To: crankshaft design
Subject: crankshaft for the 57 mm racing single

We are building a small four-stroke motorcycle engine for club racing. Riders rebuild these engines often and will pay for parts that last a season. We need its crankshaft, complete with connecting rod and piston pin, at 3,000 a year and a works cost of no more than €160 a set.

**Engine**
- Bore 57 mm. Capacity between 140 and 175 cm³.
- 9,000 rpm; peak gas pressure 60 bar; oil at -20 to 150 °C.
- Piston with rings and clips: 120 g. It takes a 20 mm pin, with bosses 33 mm apart and clips 48.5 mm apart. Its skirt reaches 26 mm below the pin's axis.
- Piston pin 144 mm from the crank axis at top dead centre.
- Crank chamber 116 mm in diameter.

**Fixed interfaces, measured from the engine's middle plane**
- Two ball bearings, 28 x 58 x 16 mm, inner faces at 31 mm, flush with the chamber walls.
- Gear side: 1:5 cone, 15 mm at its small end at 106 mm, seating from 85 mm; Woodruff key 4 x 5 (DIN 6888) at 96.5 mm, in line with the crank throw; M14 x 1 nut. Beyond it, a seal for a 10 mm nose, lip at 128 mm, feeds oil at 3 bar.
- Ignition side: 1:7.5 cone, 22 mm at 104 mm, ending at 134 mm; the same key at 123.5 mm, 60° clockwise from the throw seen from that end; M14 x 1.5 nut.

**Targets**
- Mass no more than 3.4 kg, piston excluded.
- 40 to 60% of the reciprocating mass balanced.
- Big end good for 50 hours at full load and speed.
- Big end and worn parts replaceable by a specialist workshop.

Processes and suppliers are open.

# The design

**What the engine does to the crank**

Sixty bar on a 57 mm piston is 6 N/mm² x 2,552 mm² = 15.3 kN down the rod. At top dead centre on the exhaust stroke the load reverses. I allow 310 g for piston, pin, bush and the rod's upper share. With a 31 mm throw and a 113 mm rod, 0.31 kg x 0.031 m x (942 rad/s)² x 1.27 gives 11 kN of pull.

The stroke comes from the room under the piston. Stroke and rod share the fixed 144 mm. A 68 mm stroke would nearly fill the capacity limit, but at bottom dead centre it brings the skirt to 50 mm from the crank axis. The web would need a radius of 53 mm to keep the same metal outside the crankpin, so they collide. A 62 mm stroke gives 158 cm³, and the skirt stops at 56 mm, 6 mm clear of a web of 50 mm radius. The price is a short rod, 1.82 times the stroke, which swings almost 16° each way and presses the piston harder on the cylinder.

**One piece or several**

A one-piece crank needs a split big end. With a 31 mm race, M7 cap bolts put the cap's corners about 27 mm from the pin's axis. Added to the throw, that is 58 mm, which is the chamber wall. A split would also cross the rollers' track. So the rod stays whole and the crank comes apart: two halves pressed onto a separate crankpin. A closed eye of 21.5 mm radius sweeps 105 mm in the 116 mm chamber, and a workshop can press the crank apart to renew the big end.

Nuts on the crankpin don't fit, since the webs measure 58 mm over their outer faces and leave 2 mm to each bearing. A key would stop me truing the halves after pressing. Friction must do the work. The pin is 22.969 to 22.975 mm and the hole 22.887 to 22.900, so the interference is 0.069 to 0.088 mm over about 17 mm of length. At the loose end the pressure is about 184 MPa, and 0.12 x 184 x π x 22.9² x 17.3 / 2 gives about 310 N m before slip. If the whole firing load acted square to the throw, which it never does, each joint would see 7.65 kN x 31 mm = 237 N m. At the tight end, 234 MPa x 2.14 puts some 500 MPa of hoop stress in the web. With the pressure itself that makes about 650 MPa equivalent. At these thicknesses 42CrMo4 is only sure of 650 to 750 MPa yield, so the drawing must ask for a harder temper.

**A big end between the webs**

Rollers need little oil and tolerate a racing start. I use sixteen bought needle rollers, 4 x 13.8 mm, between the 23 mm pin and the 31 mm rod bore. Their static rating of 31 kN is twice the firing load. About 21 would fit without a cage, but neighbours would rub against each other at full speed. A cage keeps them apart. It is tempered 42CrMo4, silver-plated, and guided in the rod's bore.

The rod's race is 17 mm wide but its eye only 14. The extra runs on as a 35 mm hub into a 36 mm recess in each web, so the rollers gain length without widening the crank. A 1 mm phosphor-bronze washer on each recess floor takes the side load and leaves 0.55 mm of total play.

The crankpin is one plain ground diameter, with no step to notch it at the fit. Bearing reactions of 7.65 kN, 39 mm from the middle, give 7.65 x (39 - 3.45) = 272 N m there. On a section modulus of 1,180 mm³ that is 230 MPa. It is 16MnCr5, case-hardened for the rollers and tough inside.

**Balance and mass**

Plain discs filling the space beside the rod would bring the set to about 3.7 kg and balance nothing. I hollow each web's inner face to leave a 14 mm plate, a boss round the pin and a 120° fan opposite. Two scallops take more metal from the pin's side. The fan's face stands 5.8 mm from the middle plane, 1.3 mm from the 9 mm thick shank, or about 1 mm with the rod hard over. I estimate 51% balance.

**Getting oil to the rollers**

Oil enters the nose, runs along the shaft, through a 4 mm slanted drilling into the pin's seat, and through the hollow pin to a 2 mm hole in the middle of the track. That hole faces sideways, clear of both the firing load and the pull. The drilling slants at 30° so that a drill reaches it through the pin hole.

A single hole from the nose would be over 100 mm deep and 5 mm wide, which is gun-drilling work. The cost aim decides for ordinary drills from both ends, 5 mm from the nose and 6 mm from the web, at the price of one extra plug. Three aluminium 7075 plugs close the drilled ends. They expand more than the steel, so heat tightens them. The shaft's weak spot is the 1.85 mm left between the gear's key slot and the oil bore. Its stress under the gear's torque is still to be worked out.

**Rod and piston pin**

The rod is 16MnCr5. Its I-section has a 3 mm web and about 100 mm² near the small end, so 15.3 kN gives about 150 MPa. The small end carries a phosphor-bronze bush, 31 mm long in a 26 mm eye; the pressure in the eye is 15,300 / (20 x 26) = 29 MPa. Two drilled holes let splash in. The piston pin is bored 13 mm over its middle 20 mm, to stay round under the rod, and opens to 16.5 mm at its ends to save weight.

**Making 3,000 a year for the price**

Turning one half from solid bar means buying 8 kg of steel for a part of little over 1 kg. At this volume forging dies pay, but transfer lines don't. The halves are forged with draft and stock, quenched and tempered, turned, milled, bored, ground and polished. Both have the same web, so milling and boring fixtures are shared. Only the seal nose is induction-hardened, because nothing else on the shafts slides.

The rod is forged flat, parted on its middle plane, with drafted eyes and pockets. Copper keeps the carburising to the race. The pins are turned from bar, hardened and ground. The washers are blanked from strip, and the cage's even number of windows lets me broach them in opposite pairs. Polishing the rod and webs removes surface flaws where fatigue starts.

**Building it up**

The bush goes into the rod, then is drilled through the rod's oil holes and fine-bored. Plugs go into the crankpin and the feed half. The pin is pressed flush into the feed half with its inlets toward the shaft. Then come a washer, the cage with its rollers held in grease, the rod, and the second washer. The rotor half is pressed on in a fixture until flush with the pin, and the crank is trued between centres to 0.05 mm. The piston pin slides in last.

**Check against the brief**

- Capacity: met, 158 cm³ in 140 to 175. Piston pin at 144 mm: met, 31 + 113.
- Chamber and skirt: met, 105 mm swept in 116, 58 mm between walls 62 apart, 6 mm under the skirt.
- Bearings, cones, keys, threads, nose, piston: met on size, with cones 15 mm at 106 and 22 mm at 104, keys at 96.5 and 123.5, and a 48 mm pin between clips 48.5 apart. The bearing overhangs the full-diameter seat by 3 mm. Its ball track lies wholly over the seat, but the seat must run on to 47 mm unless the bearing maker agrees.
- Mass: met, 3.0 kg of 3.4.
- Balance: 51% by estimate, to be tested.
- Speed and gas load: not shown, and to be tested. The stresses above must first be set against fatigue limits at the fits, roots and oil holes. The pull also narrows the big eye onto its rollers. I estimate 2.5 kN on the worst one, half its firing load.
- Big-end life: to be tested. With an equivalent load of about 8.5 kN, (25 / 8.5)^(10/3) million turns is about 67 hours against 50 asked. A load 9% higher would use that up, so it must be worked out round the whole cycle; larger rollers would need a larger, heavier eye.
- -20 to 150 °C: to be tested, chiefly the bush's play when hot.
- Rebuilding: the joints press apart at about 27 to 35 kN. Their grip when refitted isn't shown and must be measured. The rollers are loose in the cage, so the fitter needs grease and care.
- €160: not costed; suppliers' prices are needed before release. Forgings, shared web fixtures, ordinary drills, bought rollers and blanked washers serve it.

design.py (build123d, millimetres) builds the pieces and their assembly, and ends with product, the parts list, where each made piece names the folder of its shop programs. Its other words: bodies: what moves as one, the first standing still; joins: how the copies of a body hold; joints: a tree, each at 0 in the pose drawn; holds_by: the pair that keeps a setting, or hand, or load; couples: gears, screws, belts and cables; order: each copy with the way it comes from, and how far; show: about six seconds of the product at work; stands: false if it is held, hung or bolted down; mounted: what a wall, door or bench holds; comes_out: pulls right out; spins: how it spins; planet: wheels on a carrier; part_of: the larger machine; yearly: how many are made in a year; spec: the ratings, loads, sizes and flows of such a product; tolerances: datums, sizes and fits that matter, by piece.

FILE: design.py
"""Pressed-together crankshaft of a single-cylinder motorcycle engine, with its connecting rod."""

from math import asin, copysign, cos, degrees, radians, sin, tan

from build123d import *


# Crank halves: z runs along the shaft from the engine's middle plane, and the crankpin lies toward +x.
THROW = 31
WEB_R, WEB_IN, WEB_OUT = 50, 15, 29
BEVEL_R, BEVEL_W, BEVEL_DROP, RIM_CHAMFER = 43, 2, 0.5, 1.5
SCALLOP_R, SCALLOP_AT, SCALLOP_ANGLE = 50, 89.5, 48
SCALLOP_EDGE_IN, SCALLOP_EDGE_OUT = 0.6, 0.9  # chamfers for edges that the polisher rounds
BOSS_R, BOSS_FACE, BOSS_FILLET = 20, 7.5, 1.5
WEIGHT_FACE, WEIGHT_ANGLE, WEIGHT_CLEAR_R, WEIGHT_CORNER = 5.8, 60, 43, 3  # balances 51% of the reciprocating mass with a 120 g piston
RECESS_D = 36  # takes the thrust washer and the rod's hub
PIN_HOLE_D, EDGE = 22.9, 0.4  # 0.07 to 0.09 tight on the crankpin
SHOULDER_D, SHOULDER_END, ROOT_R = 36, 31, 0.8
BEARING_BORE, K5_LOW, K5_BAND = 28, 0.002, 0.009  # k5 seat of a 62/28 ball bearing, 28 x 58 x 16, whose ball track lies wholly over the seat
JOURNAL_D, JOURNAL_END, JOURNAL_CHAMFER = BEARING_BORE + K5_LOW, 45, 1
SHAFT_D = 22
THREAD_D, FEED_PITCH, ROTOR_PITCH = 14, 1, 1.5  # M14 x 1 for the gear's nut, M14 x 1.5 for the rotor's
RELIEFS = {FEED_PITCH: (12.4, 2), ROTOR_PITCH: (11.7, 2.5)}  # diameter to DIN 76 and width of the round-bottomed thread reliefs
KEY_D, KEY_W, KEY_DEPTH = 13, 4, 4.1  # Woodruff key DIN 6888 4 x 5
CENTRE_D = 6.5  # mouth of the 60 degree centres
FEED_SHAFT_END, FEED_NECK, FEED_NECK_R, FEED_TAPER_END, FEED_THREAD_END = 82, 83, 3, 106, 120.5
FEED_TAPER, FEED_TAPER_D, FEED_KEY_AT = 1 / 5, 15, 96.5  # 1:5 cone for the primary gear
NOSE_D, NOSE_END, NOSE_LEAD = 10, 135, (0.8, 2)  # runs in the 10 mm oil-feed seal
ROTOR_TAPER_START, ROTOR_TAPER_END, ROTOR_END = 104, 134, 146
ROTOR_TAPER, ROTOR_KEY_AT, ROTOR_KEY_ANGLE = 1 / 7.5, 123.5, -60  # 1:7.5 cone for the ignition rotor
PILOT_D, PILOT_DEPTH = 3, 7  # pilots of the rotor half's centres
INLET_D, INLET_DEPTH = 5, 54
GALLERY_D, GALLERY_END, SEAT_END = 6, 82, 24  # drilled from the web to meet the inlet, and plugged
OILWAY_D, OILWAY_AT, OILWAY_ANGLE = 4, 18, 30  # from the crankpin's seat to the gallery

# Big end
TRACK_D, BIG_END_PLAY, SIDE_PLAY = 23, 0.025, 0.55  # a plain pin, whose middle is the roller track
PIN_LEAD, PIN_BORE = (0.4, 1.5), 7.5
PIN_INLET, PIN_OUTLET = (3, 5), (2, 2.8)  # oil holes and their countersinks
PLUG_D, PLUG_L, PLUG_FIT, PLUG_MOUTH = 8.5, 8, 0.04, 9.5  # a seat's mouth is lead-in and 60 degree centre
ROLLERS, ROLLER_D, ROLLER_L = 16, 4, 13.8  # needle rollers DIN 5402, 25 kN dynamic and 31 kN static as a set
CAGE_OD, CAGE_ID, CAGE_W = 30.8, 26.4, 17  # guided in the rod's bore
WINDOW_W, WINDOW_L, WINDOW_R = 4.15, 14.1, 0.2  # the corners clear the sharpest needle end, R0.1
WASHER_OD, WASHER_ID, WASHER_T = 35.6, 23.2, 1

# Connecting rod: the big end at the origin, the small end on +x, the dies' parting at z = 0.
ROD_L = 113
BIG_R, BIG_W, BIG_RIB_R, BIG_BLEND = 21, 14, 21.5, 2
HUB_D, HUB_W, HUB_ROOT, HUB_EDGE = 35, 17, 0.5, 0.3  # the big end's race runs on into the webs' recesses
SMALL_R, SMALL_W, SMALL_RIB_R, SMALL_BLEND = 14.8, 26, 17.5, 5
SHANK_BIG, SHANK_SMALL, SHANK_T, SHANK_ROUND, NECK_R = 26, 21, 9, 3, 20
ROD_WEB = 3
FLANGE, POCKET_END, POCKET_CORNER, POCKET_FILLET, POCKET_LIP = 4.5, 2.5, 3, 2, 1
DRAFT, SHANK_DRAFT, POCKET_DRAFT = 5, 10, 20
SPLASH_D, SPLASH_SINK, SPLASH_AT, SPLASH_ANGLE = 2.5, 3.6, 7, 20
BUSH_D, BUSH_L, BUSH_FIT = 24, 31, 0.05  # interference
PISTON_PIN_D, PISTON_PIN_MOUTH, PISTON_PIN_L = 20, 16.5, 48  # a standard 20 mm pin, 19.995 to 20.000, for the piston's bosses
SMALL_END_PLAY = 0.02  # the bush is fine-bored to it in the rod
PISTON_PIN_BORE, PISTON_PIN_TAPER_L = 13, 14  # taper-bored: thick under the rod, so that it stays round

CRANK_ANGLE = 49

BIG_BORE = TRACK_D + 2 * ROLLER_D
PIN_D = TRACK_D - BIG_END_PLAY
BUSH_BORE = PISTON_PIN_D + SMALL_END_PLAY
TRACK_END = (HUB_W + SIDE_PLAY) / 2 + WASHER_T  # the recesses' floors, with the webs pressed flush with the pin's ends
ROLLER_CIRCLE_R = (TRACK_D + ROLLER_D - BIG_END_PLAY / 2) / 2
CAGE_RATIO = BIG_BORE / (BIG_BORE + TRACK_D)
DRILL_POINT = 140


def polar(r, angle):
    return r * cos(radians(angle)), r * sin(radians(angle))


def point_length(d):
    return d / 2 / tan(radians(DRILL_POINT / 2))


def centre_length(d):
    return d / 2 / tan(radians(30))


def feed_taper_r(z):
    return (FEED_TAPER_D + (FEED_TAPER_END - z) * FEED_TAPER) / 2


def rotor_taper_r(z):
    return (SHAFT_D - (z - ROTOR_TAPER_START) * ROTOR_TAPER) / 2


def turned(outline, rounds=(), at=(0, 0)):
    """Revolves an outline of (r, z) about an upright axis; rounds are (corner, radius)."""
    with BuildPart(mode=Mode.PRIVATE) as body:
        with BuildSketch(Plane.XZ) as section:
            Polygon(*outline, align=None)
            for corner, radius in rounds:
                fillet(section.vertices().sort_by_distance(corner)[0], radius)
        revolve(axis=Axis.Z)
    return Pos(*at) * body.part


def both_ends(end):
    """An outline that is the same above and below z = 0."""
    return end + [(r, -z) for r, z in reversed(end)]


def sleeve(outer_d, inner_d, length, outer_edge, inner_edge):
    """The outline of a chamfered tube about its middle."""
    a, b, z = inner_d / 2, outer_d / 2, length / 2
    return both_ends([(b, z - outer_edge), (b - outer_edge, z), (a + inner_edge, z), (a, z - inner_edge)])


def thread_outline(start, end, pitch):
    root = RELIEFS[pitch][0] / 2
    return [(THREAD_D / 2, start), (THREAD_D / 2, end - THREAD_D / 2 + root), (root, end)]


def centre_outline(face, mouth_d, hole_d, floor, next_d=0):
    """A 60 degree centre in the face at that z, and its drilling to z = floor, whose point runs into a hole of next_d."""
    way = copysign(1, floor - face)
    return [(mouth_d / 2, face), (hole_d / 2, face + way * centre_length(mouth_d - hole_d)),
            (hole_d / 2, floor), (next_d / 2, floor + way * point_length(hole_d - next_d))]


WEB_OUTLINE = [(WEB_R, WEB_OUT - BEVEL_DROP - RIM_CHAMFER), (WEB_R - RIM_CHAMFER, WEB_OUT - BEVEL_DROP),
               (BEVEL_R + BEVEL_W, WEB_OUT - BEVEL_DROP), (BEVEL_R, WEB_OUT),
               (SHOULDER_D / 2, WEB_OUT), (SHOULDER_D / 2, SHOULDER_END - EDGE), (SHOULDER_D / 2 - EDGE, SHOULDER_END),
               (JOURNAL_D / 2, SHOULDER_END), (JOURNAL_D / 2, JOURNAL_END - JOURNAL_CHAMFER),
               (JOURNAL_D / 2 - JOURNAL_CHAMFER, JOURNAL_END), (SHAFT_D / 2, JOURNAL_END)]
ROOTS = [(SHOULDER_D / 2, WEB_OUT), (JOURNAL_D / 2, SHOULDER_END), (SHAFT_D / 2, JOURNAL_END)]
FEED_OUTLINE = [(SHAFT_D / 2, FEED_SHAFT_END), (feed_taper_r(FEED_NECK), FEED_NECK), (FEED_TAPER_D / 2, FEED_TAPER_END),
                *thread_outline(FEED_TAPER_END, FEED_THREAD_END, FEED_PITCH), (NOSE_D / 2, FEED_THREAD_END),
                (NOSE_D / 2, NOSE_END - NOSE_LEAD[1]), (NOSE_D / 2 - NOSE_LEAD[0], NOSE_END)]
ROTOR_OUTLINE = [(SHAFT_D / 2, ROTOR_TAPER_START), (rotor_taper_r(ROTOR_TAPER_END), ROTOR_TAPER_END),
                 *thread_outline(ROTOR_TAPER_END, ROTOR_END, ROTOR_PITCH)]
ROUNDS = {**dict.fromkeys(ROOTS, ROOT_R), FEED_OUTLINE[1]: FEED_NECK_R}
BUSH_OUTLINE = sleeve(BUSH_D + BUSH_FIT, BUSH_BORE, BUSH_L, EDGE, EDGE / 2)
PISTON_PIN_END = [*sleeve(PISTON_PIN_D, PISTON_PIN_MOUTH, PISTON_PIN_L, EDGE, EDGE / 2)[:4],
                  (PISTON_PIN_BORE / 2, PISTON_PIN_L / 2 - PISTON_PIN_TAPER_L)]
CAGE_OUTLINE = sleeve(CAGE_OD, CAGE_ID, CAGE_W, EDGE / 2, EDGE / 2)


def web_hollow(stock=0):
    """Plan of the web's inner face: all but the crankpin's boss and the fan-shaped counterweight."""
    with BuildSketch() as plan:
        Circle(WEB_R + 20)
        with BuildSketch(mode=Mode.SUBTRACT) as weight:
            Circle(WEB_R + 8)
            Polygon((0, 0), polar(3 * WEB_R, 180 - WEIGHT_ANGLE), polar(3 * WEB_R, 180 + WEIGHT_ANGLE), align=None, mode=Mode.INTERSECT)
            with Locations((THROW, 0)):
                Circle(WEIGHT_CLEAR_R, mode=Mode.SUBTRACT)
            fillet(weight.vertices().filter_by(lambda v: abs(v.Y) > 1), WEIGHT_CORNER)
            if stock:
                offset(amount=stock)
        with Locations((THROW, 0)):
            Circle(BOSS_R + stock, mode=Mode.SUBTRACT)
    return plan.sketch


def crank_half(shaft_outline, thread_start, pitch, key_at, key_r, key_angle):
    """Web, boss, counterweight, journal and keyed shaft; key_r is the taper's radius at the key."""
    outline = [(0, WEIGHT_FACE), (WEB_R, WEIGHT_FACE), *WEB_OUTLINE, *shaft_outline]
    relief_d, relief_w = RELIEFS[pitch]
    with BuildPart() as half:
        add(turned(outline, [(p, ROUNDS[p]) for p in outline if p in ROUNDS]))
        with BuildSketch(Plane.XZ):
            with Locations((relief_d / 2 + relief_w, thread_start + relief_w / 2)):
                SlotOverall(2 * relief_w, relief_w)
        revolve(axis=Axis.Z, mode=Mode.SUBTRACT)
        with BuildPart(mode=Mode.SUBTRACT) as hollow:
            extrude(web_hollow(), amount=WEB_IN, dir=(0, 0, 1))
            fillet(hollow.edges().group_by(Axis.Z)[-1], BOSS_FILLET)
        scallop = [(0, WEB_IN), (SCALLOP_R + SCALLOP_EDGE_IN, WEB_IN), (SCALLOP_R, WEB_IN + SCALLOP_EDGE_IN),
                   (SCALLOP_R, WEB_OUT - SCALLOP_EDGE_OUT), (SCALLOP_R + SCALLOP_EDGE_OUT, WEB_OUT), (0, WEB_OUT)]
        for angle in (-SCALLOP_ANGLE, SCALLOP_ANGLE):
            add(turned(scallop, at=polar(SCALLOP_AT, angle)), mode=Mode.SUBTRACT)
        r = PIN_HOLE_D / 2
        seat = [(0, 0), (BOSS_R + 1, 0), (BOSS_R + 1, BOSS_FACE), (RECESS_D / 2, BOSS_FACE), (RECESS_D / 2, TRACK_END),
                (r + EDGE, TRACK_END), (r, TRACK_END + EDGE), (r, WEB_OUT - EDGE), (r + EDGE, WEB_OUT), (0, WEB_OUT)]
        add(turned(seat, at=(THROW, 0)), mode=Mode.SUBTRACT)
        with BuildSketch(Plane.XZ.rotated((0, 0, key_angle))):
            with Locations((key_r - KEY_DEPTH + KEY_D / 2, key_at)):
                Circle(KEY_D / 2)
        extrude(amount=KEY_W / 2, both=True, mode=Mode.SUBTRACT)
    return half.part


OILWAY_WAY = Vector(-cos(radians(OILWAY_ANGLE)), 0, sin(radians(OILWAY_ANGLE)))
OILWAY_START = Vector(THROW - PIN_HOLE_D / 2, 0, OILWAY_AT)
OILWAY_L = OILWAY_START.X / cos(radians(OILWAY_ANGLE))


def make_feed_half():
    with BuildPart() as half:
        outline = FEED_OUTLINE + centre_outline(NOSE_END, CENTRE_D, INLET_D, NOSE_END - INLET_DEPTH)
        add(crank_half(outline, FEED_TAPER_END, FEED_PITCH, FEED_KEY_AT, feed_taper_r(FEED_KEY_AT), 0))
        gallery = [(0, WEB_IN), *centre_outline(WEB_IN, PLUG_MOUTH, PLUG_D, SEAT_END, GALLERY_D),
                   (GALLERY_D / 2, GALLERY_END), (0, GALLERY_END + point_length(GALLERY_D))]
        add(turned(gallery), mode=Mode.SUBTRACT)
        with BuildSketch(Plane(OILWAY_START + OILWAY_WAY * OILWAY_L, z_dir=-OILWAY_WAY)):
            Circle(OILWAY_D / 2)
        extrude(amount=OILWAY_L + OILWAY_D, mode=Mode.SUBTRACT)
    return half.part


def make_rotor_half():
    with BuildPart() as half:
        outline = ROTOR_OUTLINE + centre_outline(ROTOR_END, CENTRE_D, PILOT_D, ROTOR_END - PILOT_DEPTH)
        add(crank_half(outline, ROTOR_TAPER_END, ROTOR_PITCH, ROTOR_KEY_AT, rotor_taper_r(ROTOR_KEY_AT), ROTOR_KEY_ANGLE))
        add(turned([(0, WEB_IN), *centre_outline(WEB_IN, CENTRE_D, PILOT_D, WEB_IN + PILOT_DEPTH)]), mode=Mode.SUBTRACT)
    return half.part


# An inlet in each seat, so that either end may go into the feed half; the outlet lies at the side, clear of the firing and inertia loads.
PIN_OIL_HOLES = [(Vector(-1, 0), OILWAY_AT, *PIN_INLET), (Vector(-1, 0), -OILWAY_AT, *PIN_INLET), (Vector(0, -1), 0, *PIN_OUTLET)]


def make_crankpin():
    """The crank's axis lies toward -x."""
    end = [(PIN_D / 2, WEB_OUT - PIN_LEAD[1]), (PIN_D / 2 - PIN_LEAD[0], WEB_OUT),
           *centre_outline(WEB_OUT, PLUG_MOUTH, PLUG_D, WEB_OUT - PLUG_L, PIN_BORE)]
    with BuildPart() as pin:
        add(turned(both_ends(end)))
        for way, z, d, sink in PIN_OIL_HOLES:
            with Locations(Plane(way * PIN_D / 2 + (0, 0, z), z_dir=way)):
                CounterSinkHole(d / 2, sink / 2, PIN_D / 2, 90)
    return pin.part


def make_plug():
    with BuildPart() as plug:
        Cylinder((PLUG_D + PLUG_FIT) / 2, PLUG_L, align=(Align.CENTER, Align.CENTER, Align.MAX))
        chamfer(plug.edges().sort_by(Axis.Z)[0], EDGE)
    return plug.part


def rod_side(face_stock=0):
    """The rod above the parting, before it is bored."""
    top = SHANK_T / 2
    flanks = [(0, -SHANK_BIG / 2), (ROD_L, -SHANK_SMALL / 2), (ROD_L, SHANK_SMALL / 2), (0, SHANK_BIG / 2)]
    eyes = [(0, BIG_R, HUB_W / 2 + face_stock, BIG_BLEND), (ROD_L, SMALL_R, SMALL_W / 2 + face_stock, SMALL_BLEND)]
    with BuildPart() as side:
        with BuildSketch() as outline:
            Polygon(*flanks, align=None)
            Circle(BIG_RIB_R)
            with Locations((ROD_L, 0)):
                Circle(SMALL_RIB_R)
            fillet([v for v in outline.vertices() if 0 < v.X < ROD_L and abs(v.Y) > 1], NECK_R)
        extrude(amount=top)
        draft(side.faces().filter_by(Plane.XY, reverse=True), Plane.XY, SHANK_DRAFT)
        fillet(side.faces().sort_by(Axis.Z)[-1].edges(), SHANK_ROUND)
        for x, r, height, blend in eyes:
            add(turned([(0, 0), (r, 0), (r - height * tan(radians(DRAFT)), height), (0, height)], at=(x, 0)))
            fillet([e for e in side.edges(Select.NEW) if 0 < e.center().Z < top + 0.1], blend)
        solid_shank = side.part
        floor = Plane.XY.offset(ROD_WEB / 2)
        with BuildPart(mode=Mode.SUBTRACT) as pocket:
            with BuildSketch(floor) as plan:
                Polygon(*[(x, y - copysign(FLANGE, y)) for x, y in flanks], align=None)
                for x, r, _, _ in eyes:
                    with Locations((x, 0)):
                        Circle(r + POCKET_END, mode=Mode.SUBTRACT)
                fillet(plan.vertices(), POCKET_CORNER)
            extrude(amount=(BIG_W - ROD_WEB) / 2)
            draft(pocket.faces().filter_by(Plane.XY, reverse=True), floor, -POCKET_DRAFT)
            fillet(pocket.faces().sort_by(Axis.Z)[0].edges(), POCKET_FILLET)
        fillet(new_edges(solid_shank, pocket.part, combined=side.part), POCKET_LIP)
    return side.part


SPLASH_WAY = Vector(*polar(1, SPLASH_ANGLE))
SPLASH_R = SMALL_R - SPLASH_AT * tan(radians(DRAFT))


def make_rod():
    with BuildPart() as rod:
        add(rod_side())
        step = [(HUB_D / 2, BIG_W / 2), (BIG_RIB_R, BIG_W / 2), (BIG_RIB_R, HUB_W), (HUB_D / 2, HUB_W)]
        add(turned(step, [(step[0], HUB_ROOT)]), mode=Mode.SUBTRACT)
        mirror(about=Plane.XY)
        for x, d, width, edge in ((0, BIG_BORE, HUB_W, HUB_EDGE), (ROD_L, BUSH_D, SMALL_W, EDGE)):
            mouth = [(d / 2, width / 2 - edge), (d / 2 + edge, width / 2), (0, width / 2)]
            add(turned(both_ends(mouth), at=(x, 0)), mode=Mode.SUBTRACT)
        for z in (-SPLASH_AT, SPLASH_AT):
            with Locations(Plane(Vector(ROD_L, 0, z) + SPLASH_WAY * (SPLASH_R + 1), z_dir=SPLASH_WAY)):
                CounterSinkHole(SPLASH_D / 2, SPLASH_SINK / 2 + 1, SMALL_R / 2, 90)
    return rod.part


def make_bush():
    with BuildPart() as bush:
        add(turned(BUSH_OUTLINE))
        with BuildSketch(Plane.YZ):
            with Locations((0, -SPLASH_AT), (0, SPLASH_AT)):
                Circle(SPLASH_D / 2)
        extrude(amount=BUSH_D, mode=Mode.SUBTRACT)
    return bush.part


def make_piston_pin():
    with BuildPart() as pin:
        add(turned(both_ends(PISTON_PIN_END)))
    return pin.part


def make_cage():
    with BuildPart() as cage:
        add(turned(CAGE_OUTLINE))
        with BuildSketch(*[Plane.YZ.rotated((0, 0, k * 360 / ROLLERS)).offset(CAGE_ID / 2 - 1) for k in range(ROLLERS)]):
            RectangleRounded(WINDOW_W, WINDOW_L, WINDOW_R)
        extrude(amount=ROLLER_D + 1, mode=Mode.SUBTRACT)
    return cage.part


def make_roller():
    with BuildPart() as roller:
        Cylinder(ROLLER_D / 2, ROLLER_L)
        fillet(roller.edges().filter_by(GeomType.CIRCLE), EDGE)
    return roller.part


def make_washer():
    with BuildPart() as washer:
        with BuildSketch():
            Circle(WASHER_OD / 2)
            Circle(WASHER_ID / 2, mode=Mode.SUBTRACT)
        extrude(amount=WASHER_T)
    return washer.part


AXIS = Vector(0, 0, WEB_R)
THROW_WAY = Vector(0, -cos(radians(CRANK_ANGLE)), sin(radians(CRANK_ANGLE)))
BIG_END = AXIS + THROW_WAY * THROW
ROD_SLOPE = asin((BIG_END.Z - SMALL_RIB_R) / ROD_L)
ROD_WAY = Vector(0, -cos(ROD_SLOPE), -sin(ROD_SLOPE))
SMALL_END = BIG_END + ROD_WAY * ROD_L
CYLINDER_SLOPE = asin((AXIS.Z - SMALL_END.Z) / (SMALL_END - AXIS).length)
TO_FEED, TO_ROTOR = (-1, 0, 0), (1, 0, 0)


def rod_angle(turn):
    """The rod's angle on the crankpin that keeps the small end on the cylinder's axis as the crank turns."""
    swing = asin(THROW / ROD_L * sin(radians(CRANK_ANGLE - turn) + CYLINDER_SLOPE))
    return round(degrees(CYLINDER_SLOPE + swing - ROD_SLOPE) - turn, 1)


if __name__ == "__main__":
    feed, rotor = (Plane(AXIS, THROW_WAY, way).location for way in (TO_FEED, TO_ROTOR))
    feed_pin, rotor_pin = feed * Pos(THROW, 0), rotor * Pos(THROW, 0)
    big_end = Plane(BIG_END, ROD_WAY, TO_FEED).location
    small_end = big_end * Pos(ROD_L, 0)
    plug, washer, roller = make_plug(), make_washer(), make_roller()
    assembly = Compound(children=[
        feed * make_feed_half(),  # Feed half-1
        rotor * make_rotor_half(),  # Rotor half-1
        feed_pin * make_crankpin(),  # Crankpin-1
        *[place * Pos(0, 0, WEB_OUT) * plug for place in (feed_pin, rotor_pin)],  # Plug
        feed * Pos(0, 0, WEB_IN) * Rot(180, 0, 0) * plug,  # Plug-3
        *[place * Pos(0, 0, TRACK_END - WASHER_T) * washer for place in (feed_pin, rotor_pin)],  # Thrust washer
        big_end * make_cage(),  # Cage-1
        *[big_end * place * roller for place in PolarLocations(ROLLER_CIRCLE_R, ROLLERS)],  # Roller
        big_end * make_rod(),  # Connecting rod-1
        small_end * Rot(0, 0, SPLASH_ANGLE) * make_bush(),  # Small-end bush-1
        small_end * make_piston_pin(),  # Piston pin-1
    ])

rollers = {f"Roller-{k + 1}": ROD_WAY.rotate(Axis((0, 0, 0), TO_FEED), k * 360 / ROLLERS) for k in range(ROLLERS)}
pin_way_out = (BUSH_L + PISTON_PIN_L) / 2 + 1

def half_limits(shaft_at, taper_r, key_at, key_angle, *more):
    """Shoulder and journal are the datums. The taper is held to its gauge diameter at the key, and the key slot by its flanks."""
    journal = [JOURNAL_D / 2, 0, JOURNAL_END - 5]
    flanks = [Vector(taper_r(key_at) - 1, side * KEY_W / 2, key_at).rotate(Axis.Z, key_angle) for side in (1, -1)]
    return {"general": "ISO 2768-mK", "datums": [[0, SHOULDER_D / 2 - 1, SHOULDER_END], journal],
            "features": [{"at": journal, "size": [0, K5_BAND], "ra": 0.4},
                         {"at": [SHAFT_D / 2, 0, shaft_at], "size": "h6", "position": 0.02, "ra": 0.4},
                         *[{"at": flank, "place": 0.02} for flank in flanks],
                         {"at": [THROW, 0, OILWAY_AT + 5], "d": PIN_HOLE_D, "size": [-0.013, 0], "position": 0.02, "ra": 0.8},
                         {"at": [THROW, RECESS_D / 2 - 2, TRACK_END], "place": 0.03},
                         {"at": [THROW, BOSS_R - 1, BOSS_FACE], "place": 0.05},
                         {"at": [-THROW, 0, WEB_OUT], "place": 0.03}, *more],
            "taper": {"at": [-taper_r(key_at), 0, key_at], "size": [-0.01, 0.01], "angle_minutes": 1, "run_out": 0.02, "ra": 0.8}}


def plug_seat(z):
    return {"at": [0, 0, z], "d": PLUG_D, "size": "H6", "ra": 0.8}


product = {
    "name": "Motorcycle crankshaft with connecting rod",
    "yearly": 3000,
    "part_of": "single-cylinder motorcycle engine",
    "pieces": {
        "Feed half": {"folder": "feed_half", "material": "alloy steel 42CrMo4", "finish": "polished steel"},
        "Rotor half": {"folder": "rotor_half", "material": "alloy steel 42CrMo4", "finish": "polished steel"},
        "Crankpin": {"folder": "crankpin", "material": "case-hardening steel 16MnCr5", "finish": "steel"},
        "Plug": {"folder": "plug", "material": "aluminium 7075-T6", "finish": "aluminium"},
        "Thrust washer": {"folder": "washer", "material": "phosphor bronze", "finish": "bronze"},
        "Cage": {"folder": "cage", "material": "alloy steel 42CrMo4", "finish": "silver"},
        "Roller": {"bought": f"needle roller DIN 5402 {ROLLER_D} x {ROLLER_L}", "material": "bearing steel 100Cr6", "finish": "steel", "grams": 1.35},
        "Connecting rod": {"folder": "rod", "material": "case-hardening steel 16MnCr5", "finish": "polished steel"},
        "Small-end bush": {"folder": "bush", "material": "phosphor bronze", "finish": "tin"},
        "Piston pin": {"folder": "piston_pin", "material": "case-hardening steel 16MnCr5", "finish": "steel"},
    },
    "bodies": {
        "crank": ["Feed half-1", "Rotor half-1", "Crankpin-1", "Plug-1", "Plug-2", "Plug-3",
                  "Thrust washer-1", "Thrust washer-2"],  # the washers are captive but free to turn
        "cage": ["Cage-1"],
        **{name.lower(): [name] for name in rollers},
        "rod": ["Connecting rod-1", "Small-end bush-1"],
        "piston pin": ["Piston pin-1"],
    },
    "joins": [["Crankpin-1", "Feed half-1", "press"], ["Crankpin-1", "Rotor half-1", "press"], ["Plug-1", "Crankpin-1", "press"],
              ["Plug-2", "Crankpin-1", "press"], ["Plug-3", "Feed half-1", "press"], ["Small-end bush-1", "Connecting rod-1", "press"]],
    "joints": [
        {"name": "big end", "type": "hinge", "on": "crank", "moves": "rod", "at": BIG_END, "axis": TO_ROTOR, "holds_by": "load"},
        {"name": "cage", "type": "hinge", "on": "crank", "moves": "cage", "at": BIG_END, "axis": TO_ROTOR},
        *[{"name": name.lower(), "type": "hinge", "on": "cage", "moves": name.lower(), "at": BIG_END + way * ROLLER_CIRCLE_R, "axis": TO_ROTOR}
          for name, way in rollers.items()],
        {"name": "small end", "type": "turn-slide", "on": "rod", "moves": "piston pin", "at": SMALL_END, "axis": TO_FEED,
         "range": [-pin_way_out, pin_way_out], "comes_out": True},  # it floats, and comes out at either side; in the engine the piston's clips keep it
    ],
    "couples": [  # a roller bearing, not a drive: the rod's load presses the rollers on one side, and the cage carries the rest round
        {"follows": "cage", "drive": "big end", "ratio": CAGE_RATIO, "friction": True, "planet": True, "between": ["Roller-1", "Crankpin-1"]},
        *[{"follows": name.lower(), "drive": "big end", "ratio": CAGE_RATIO * TRACK_D / ROLLER_D, "friction": True, "planet": True,
           "between": [name, "Connecting rod-1"]} for name in rollers],
    ],
    "spins": {"axis": TO_ROTOR, "at": AXIS},
    "stands": False,
    "mounted": ["Feed half-1", "Rotor half-1"],  # held only by their journals, and free to turn
    "spec": {
        "use": "motorcycle engine, in oil", "rpm": 9000, "celsius": [-20, 150], "grams": 3000,
        "mates": [["Feed half-1", "M14x1"], ["Rotor half-1", "M14x1.5"]],
        "loads": [{"on": "Piston pin-1", "newtons": 15300, "way": -ROD_WAY, "at": SMALL_END},  # firing: 60 bar on a 57 mm piston
                  {"on": "Piston pin-1", "newtons": 11000, "way": ROD_WAY, "at": SMALL_END}],  # inertia at top dead centre, full speed
        "flows": [{"of": "oil", "bar": 3, "in": AXIS + Vector(TO_FEED) * (NOSE_END - 4), "bore": 2,
                   "out": BIG_END + THROW_WAY.cross(Vector(TO_FEED)) * (TRACK_D / 2 - 1)}],  # on through the rollers and past the washers
    },
    "tolerances": {
        "Feed half": half_limits(FEED_SHAFT_END - 10, feed_taper_r, FEED_KEY_AT, 0, plug_seat(WEB_IN + PLUG_L / 2),
                                 {"at": [NOSE_D / 2, 0, NOSE_END - 7], "size": "h8", "position": 0.03, "ra": 0.4}),
        "Rotor half": half_limits(ROTOR_TAPER_START - 10, rotor_taper_r, ROTOR_KEY_AT, ROTOR_KEY_ANGLE),
        "Crankpin": {"datums": [[PIN_D / 2, 0, 0], [0, PIN_D / 3, WEB_OUT]],
                     "features": [{"at": [PIN_D / 2, 0, 0], "size": [-0.006, 0], "ra": 0.2},  # track and both seats, ground as one
                                  {"at": [0, PIN_D / 3, -WEB_OUT], "place": 0.03},
                                  *[plug_seat(side * (WEB_OUT - PLUG_L / 2)) for side in (1, -1)]]},
        "Plug": {"features": [{"at": [(PLUG_D + PLUG_FIT) / 2, 0, -PLUG_L / 2], "size": "h6"}]},
        "Thrust washer": {"datums": [[WASHER_OD / 2 - 2, 0, WASHER_T]], "features": [{"at": [WASHER_OD / 2 - 2, 0, 0], "place": 0.03}]},
        "Cage": {"datums": [[(CAGE_OD + CAGE_ID) / 4, 0, CAGE_W / 2]],
                 "features": [{"at": [CAGE_OD / 2, 0, (CAGE_W + WINDOW_L) / 4], "size": "h8", "ra": 0.8},
                              {"at": [(CAGE_OD + CAGE_ID) / 4, 0, -CAGE_W / 2], "place": 0.05}]},
        "Connecting rod": {"datums": [[-(HUB_D + BIG_BORE) / 4, 0, HUB_W / 2], [-BIG_BORE / 2, 0, 0]],
                           "features": [{"at": [-BIG_BORE / 2, 0, 0], "size": [0, 0.007], "ra": 0.2},
                                        {"at": [-(HUB_D + BIG_BORE) / 4, 0, -HUB_W / 2], "place": 0.02},
                                        {"at": [-HUB_D / 2, 0, HUB_W / 2 - HUB_ROOT], "size": "h11"},
                                        *[{"at": [-HUB_D / 2 - 2, 0, side * BIG_W / 2], "place": 0.05} for side in (1, -1)],
                                        {"at": [ROD_L + BUSH_D / 2, 0, 0], "size": "H5", "position": 0.03}]},
        "Small-end bush": {"features": [{"at": [0, (BUSH_D + BUSH_FIT) / 2, 0], "size": "h6"},
                                        {"at": [0, BUSH_BORE / 2, 0], "size": "JS5", "ra": 0.4}]},  # as bored in the rod
        "Piston pin": {"features": [{"at": [PISTON_PIN_D / 2, 0, 0], "size": [-0.005, 0], "ra": 0.2}]},
    },
    "order": [
        {"put": ["Feed half-1"]},
        {"put": ["Plug-3"], "from": TO_ROTOR, "travel": 20},
        {"group": "pin", "steps": [{"put": ["Crankpin-1"]}, {"put": ["Plug-1"], "from": TO_FEED, "travel": 12},
                                   {"put": ["Plug-2"], "from": TO_ROTOR, "travel": 12}]},
        {"put": ["@pin"], "from": TO_ROTOR, "travel": 30},  # pressed flush, the inlets toward the shaft
        {"put": ["Thrust washer-1"], "from": TO_ROTOR, "travel": 45},
        {"put": ["Cage-1"], "from": TO_ROTOR, "travel": 45},
        *[{"put": [name], "from": way, "travel": 8} for name, way in rollers.items()],  # grease holds them until the rod is on
        {"group": "rod", "steps": [{"put": ["Connecting rod-1"]},
                                   {"put": ["Small-end bush-1"], "from": TO_ROTOR, "travel": 35}]},  # then drilled through and fine-bored
        {"put": ["@rod"], "from": TO_ROTOR, "travel": 50},
        {"put": ["Thrust washer-2"], "from": TO_ROTOR, "travel": 30},
        {"put": ["Rotor half-1"], "from": TO_ROTOR, "travel": 30},  # pressed flush with the pin's end in a jig, then trued to 0.05 between centres
        {"put": ["Piston pin-1"], "from": TO_FEED, "travel": 45},
    ],
    "show": [{"move": {"spin": turn, "big end": rod_angle(turn)}, "seconds": 0.25, "steady": True} for turn in range(30, 721, 30)],
}
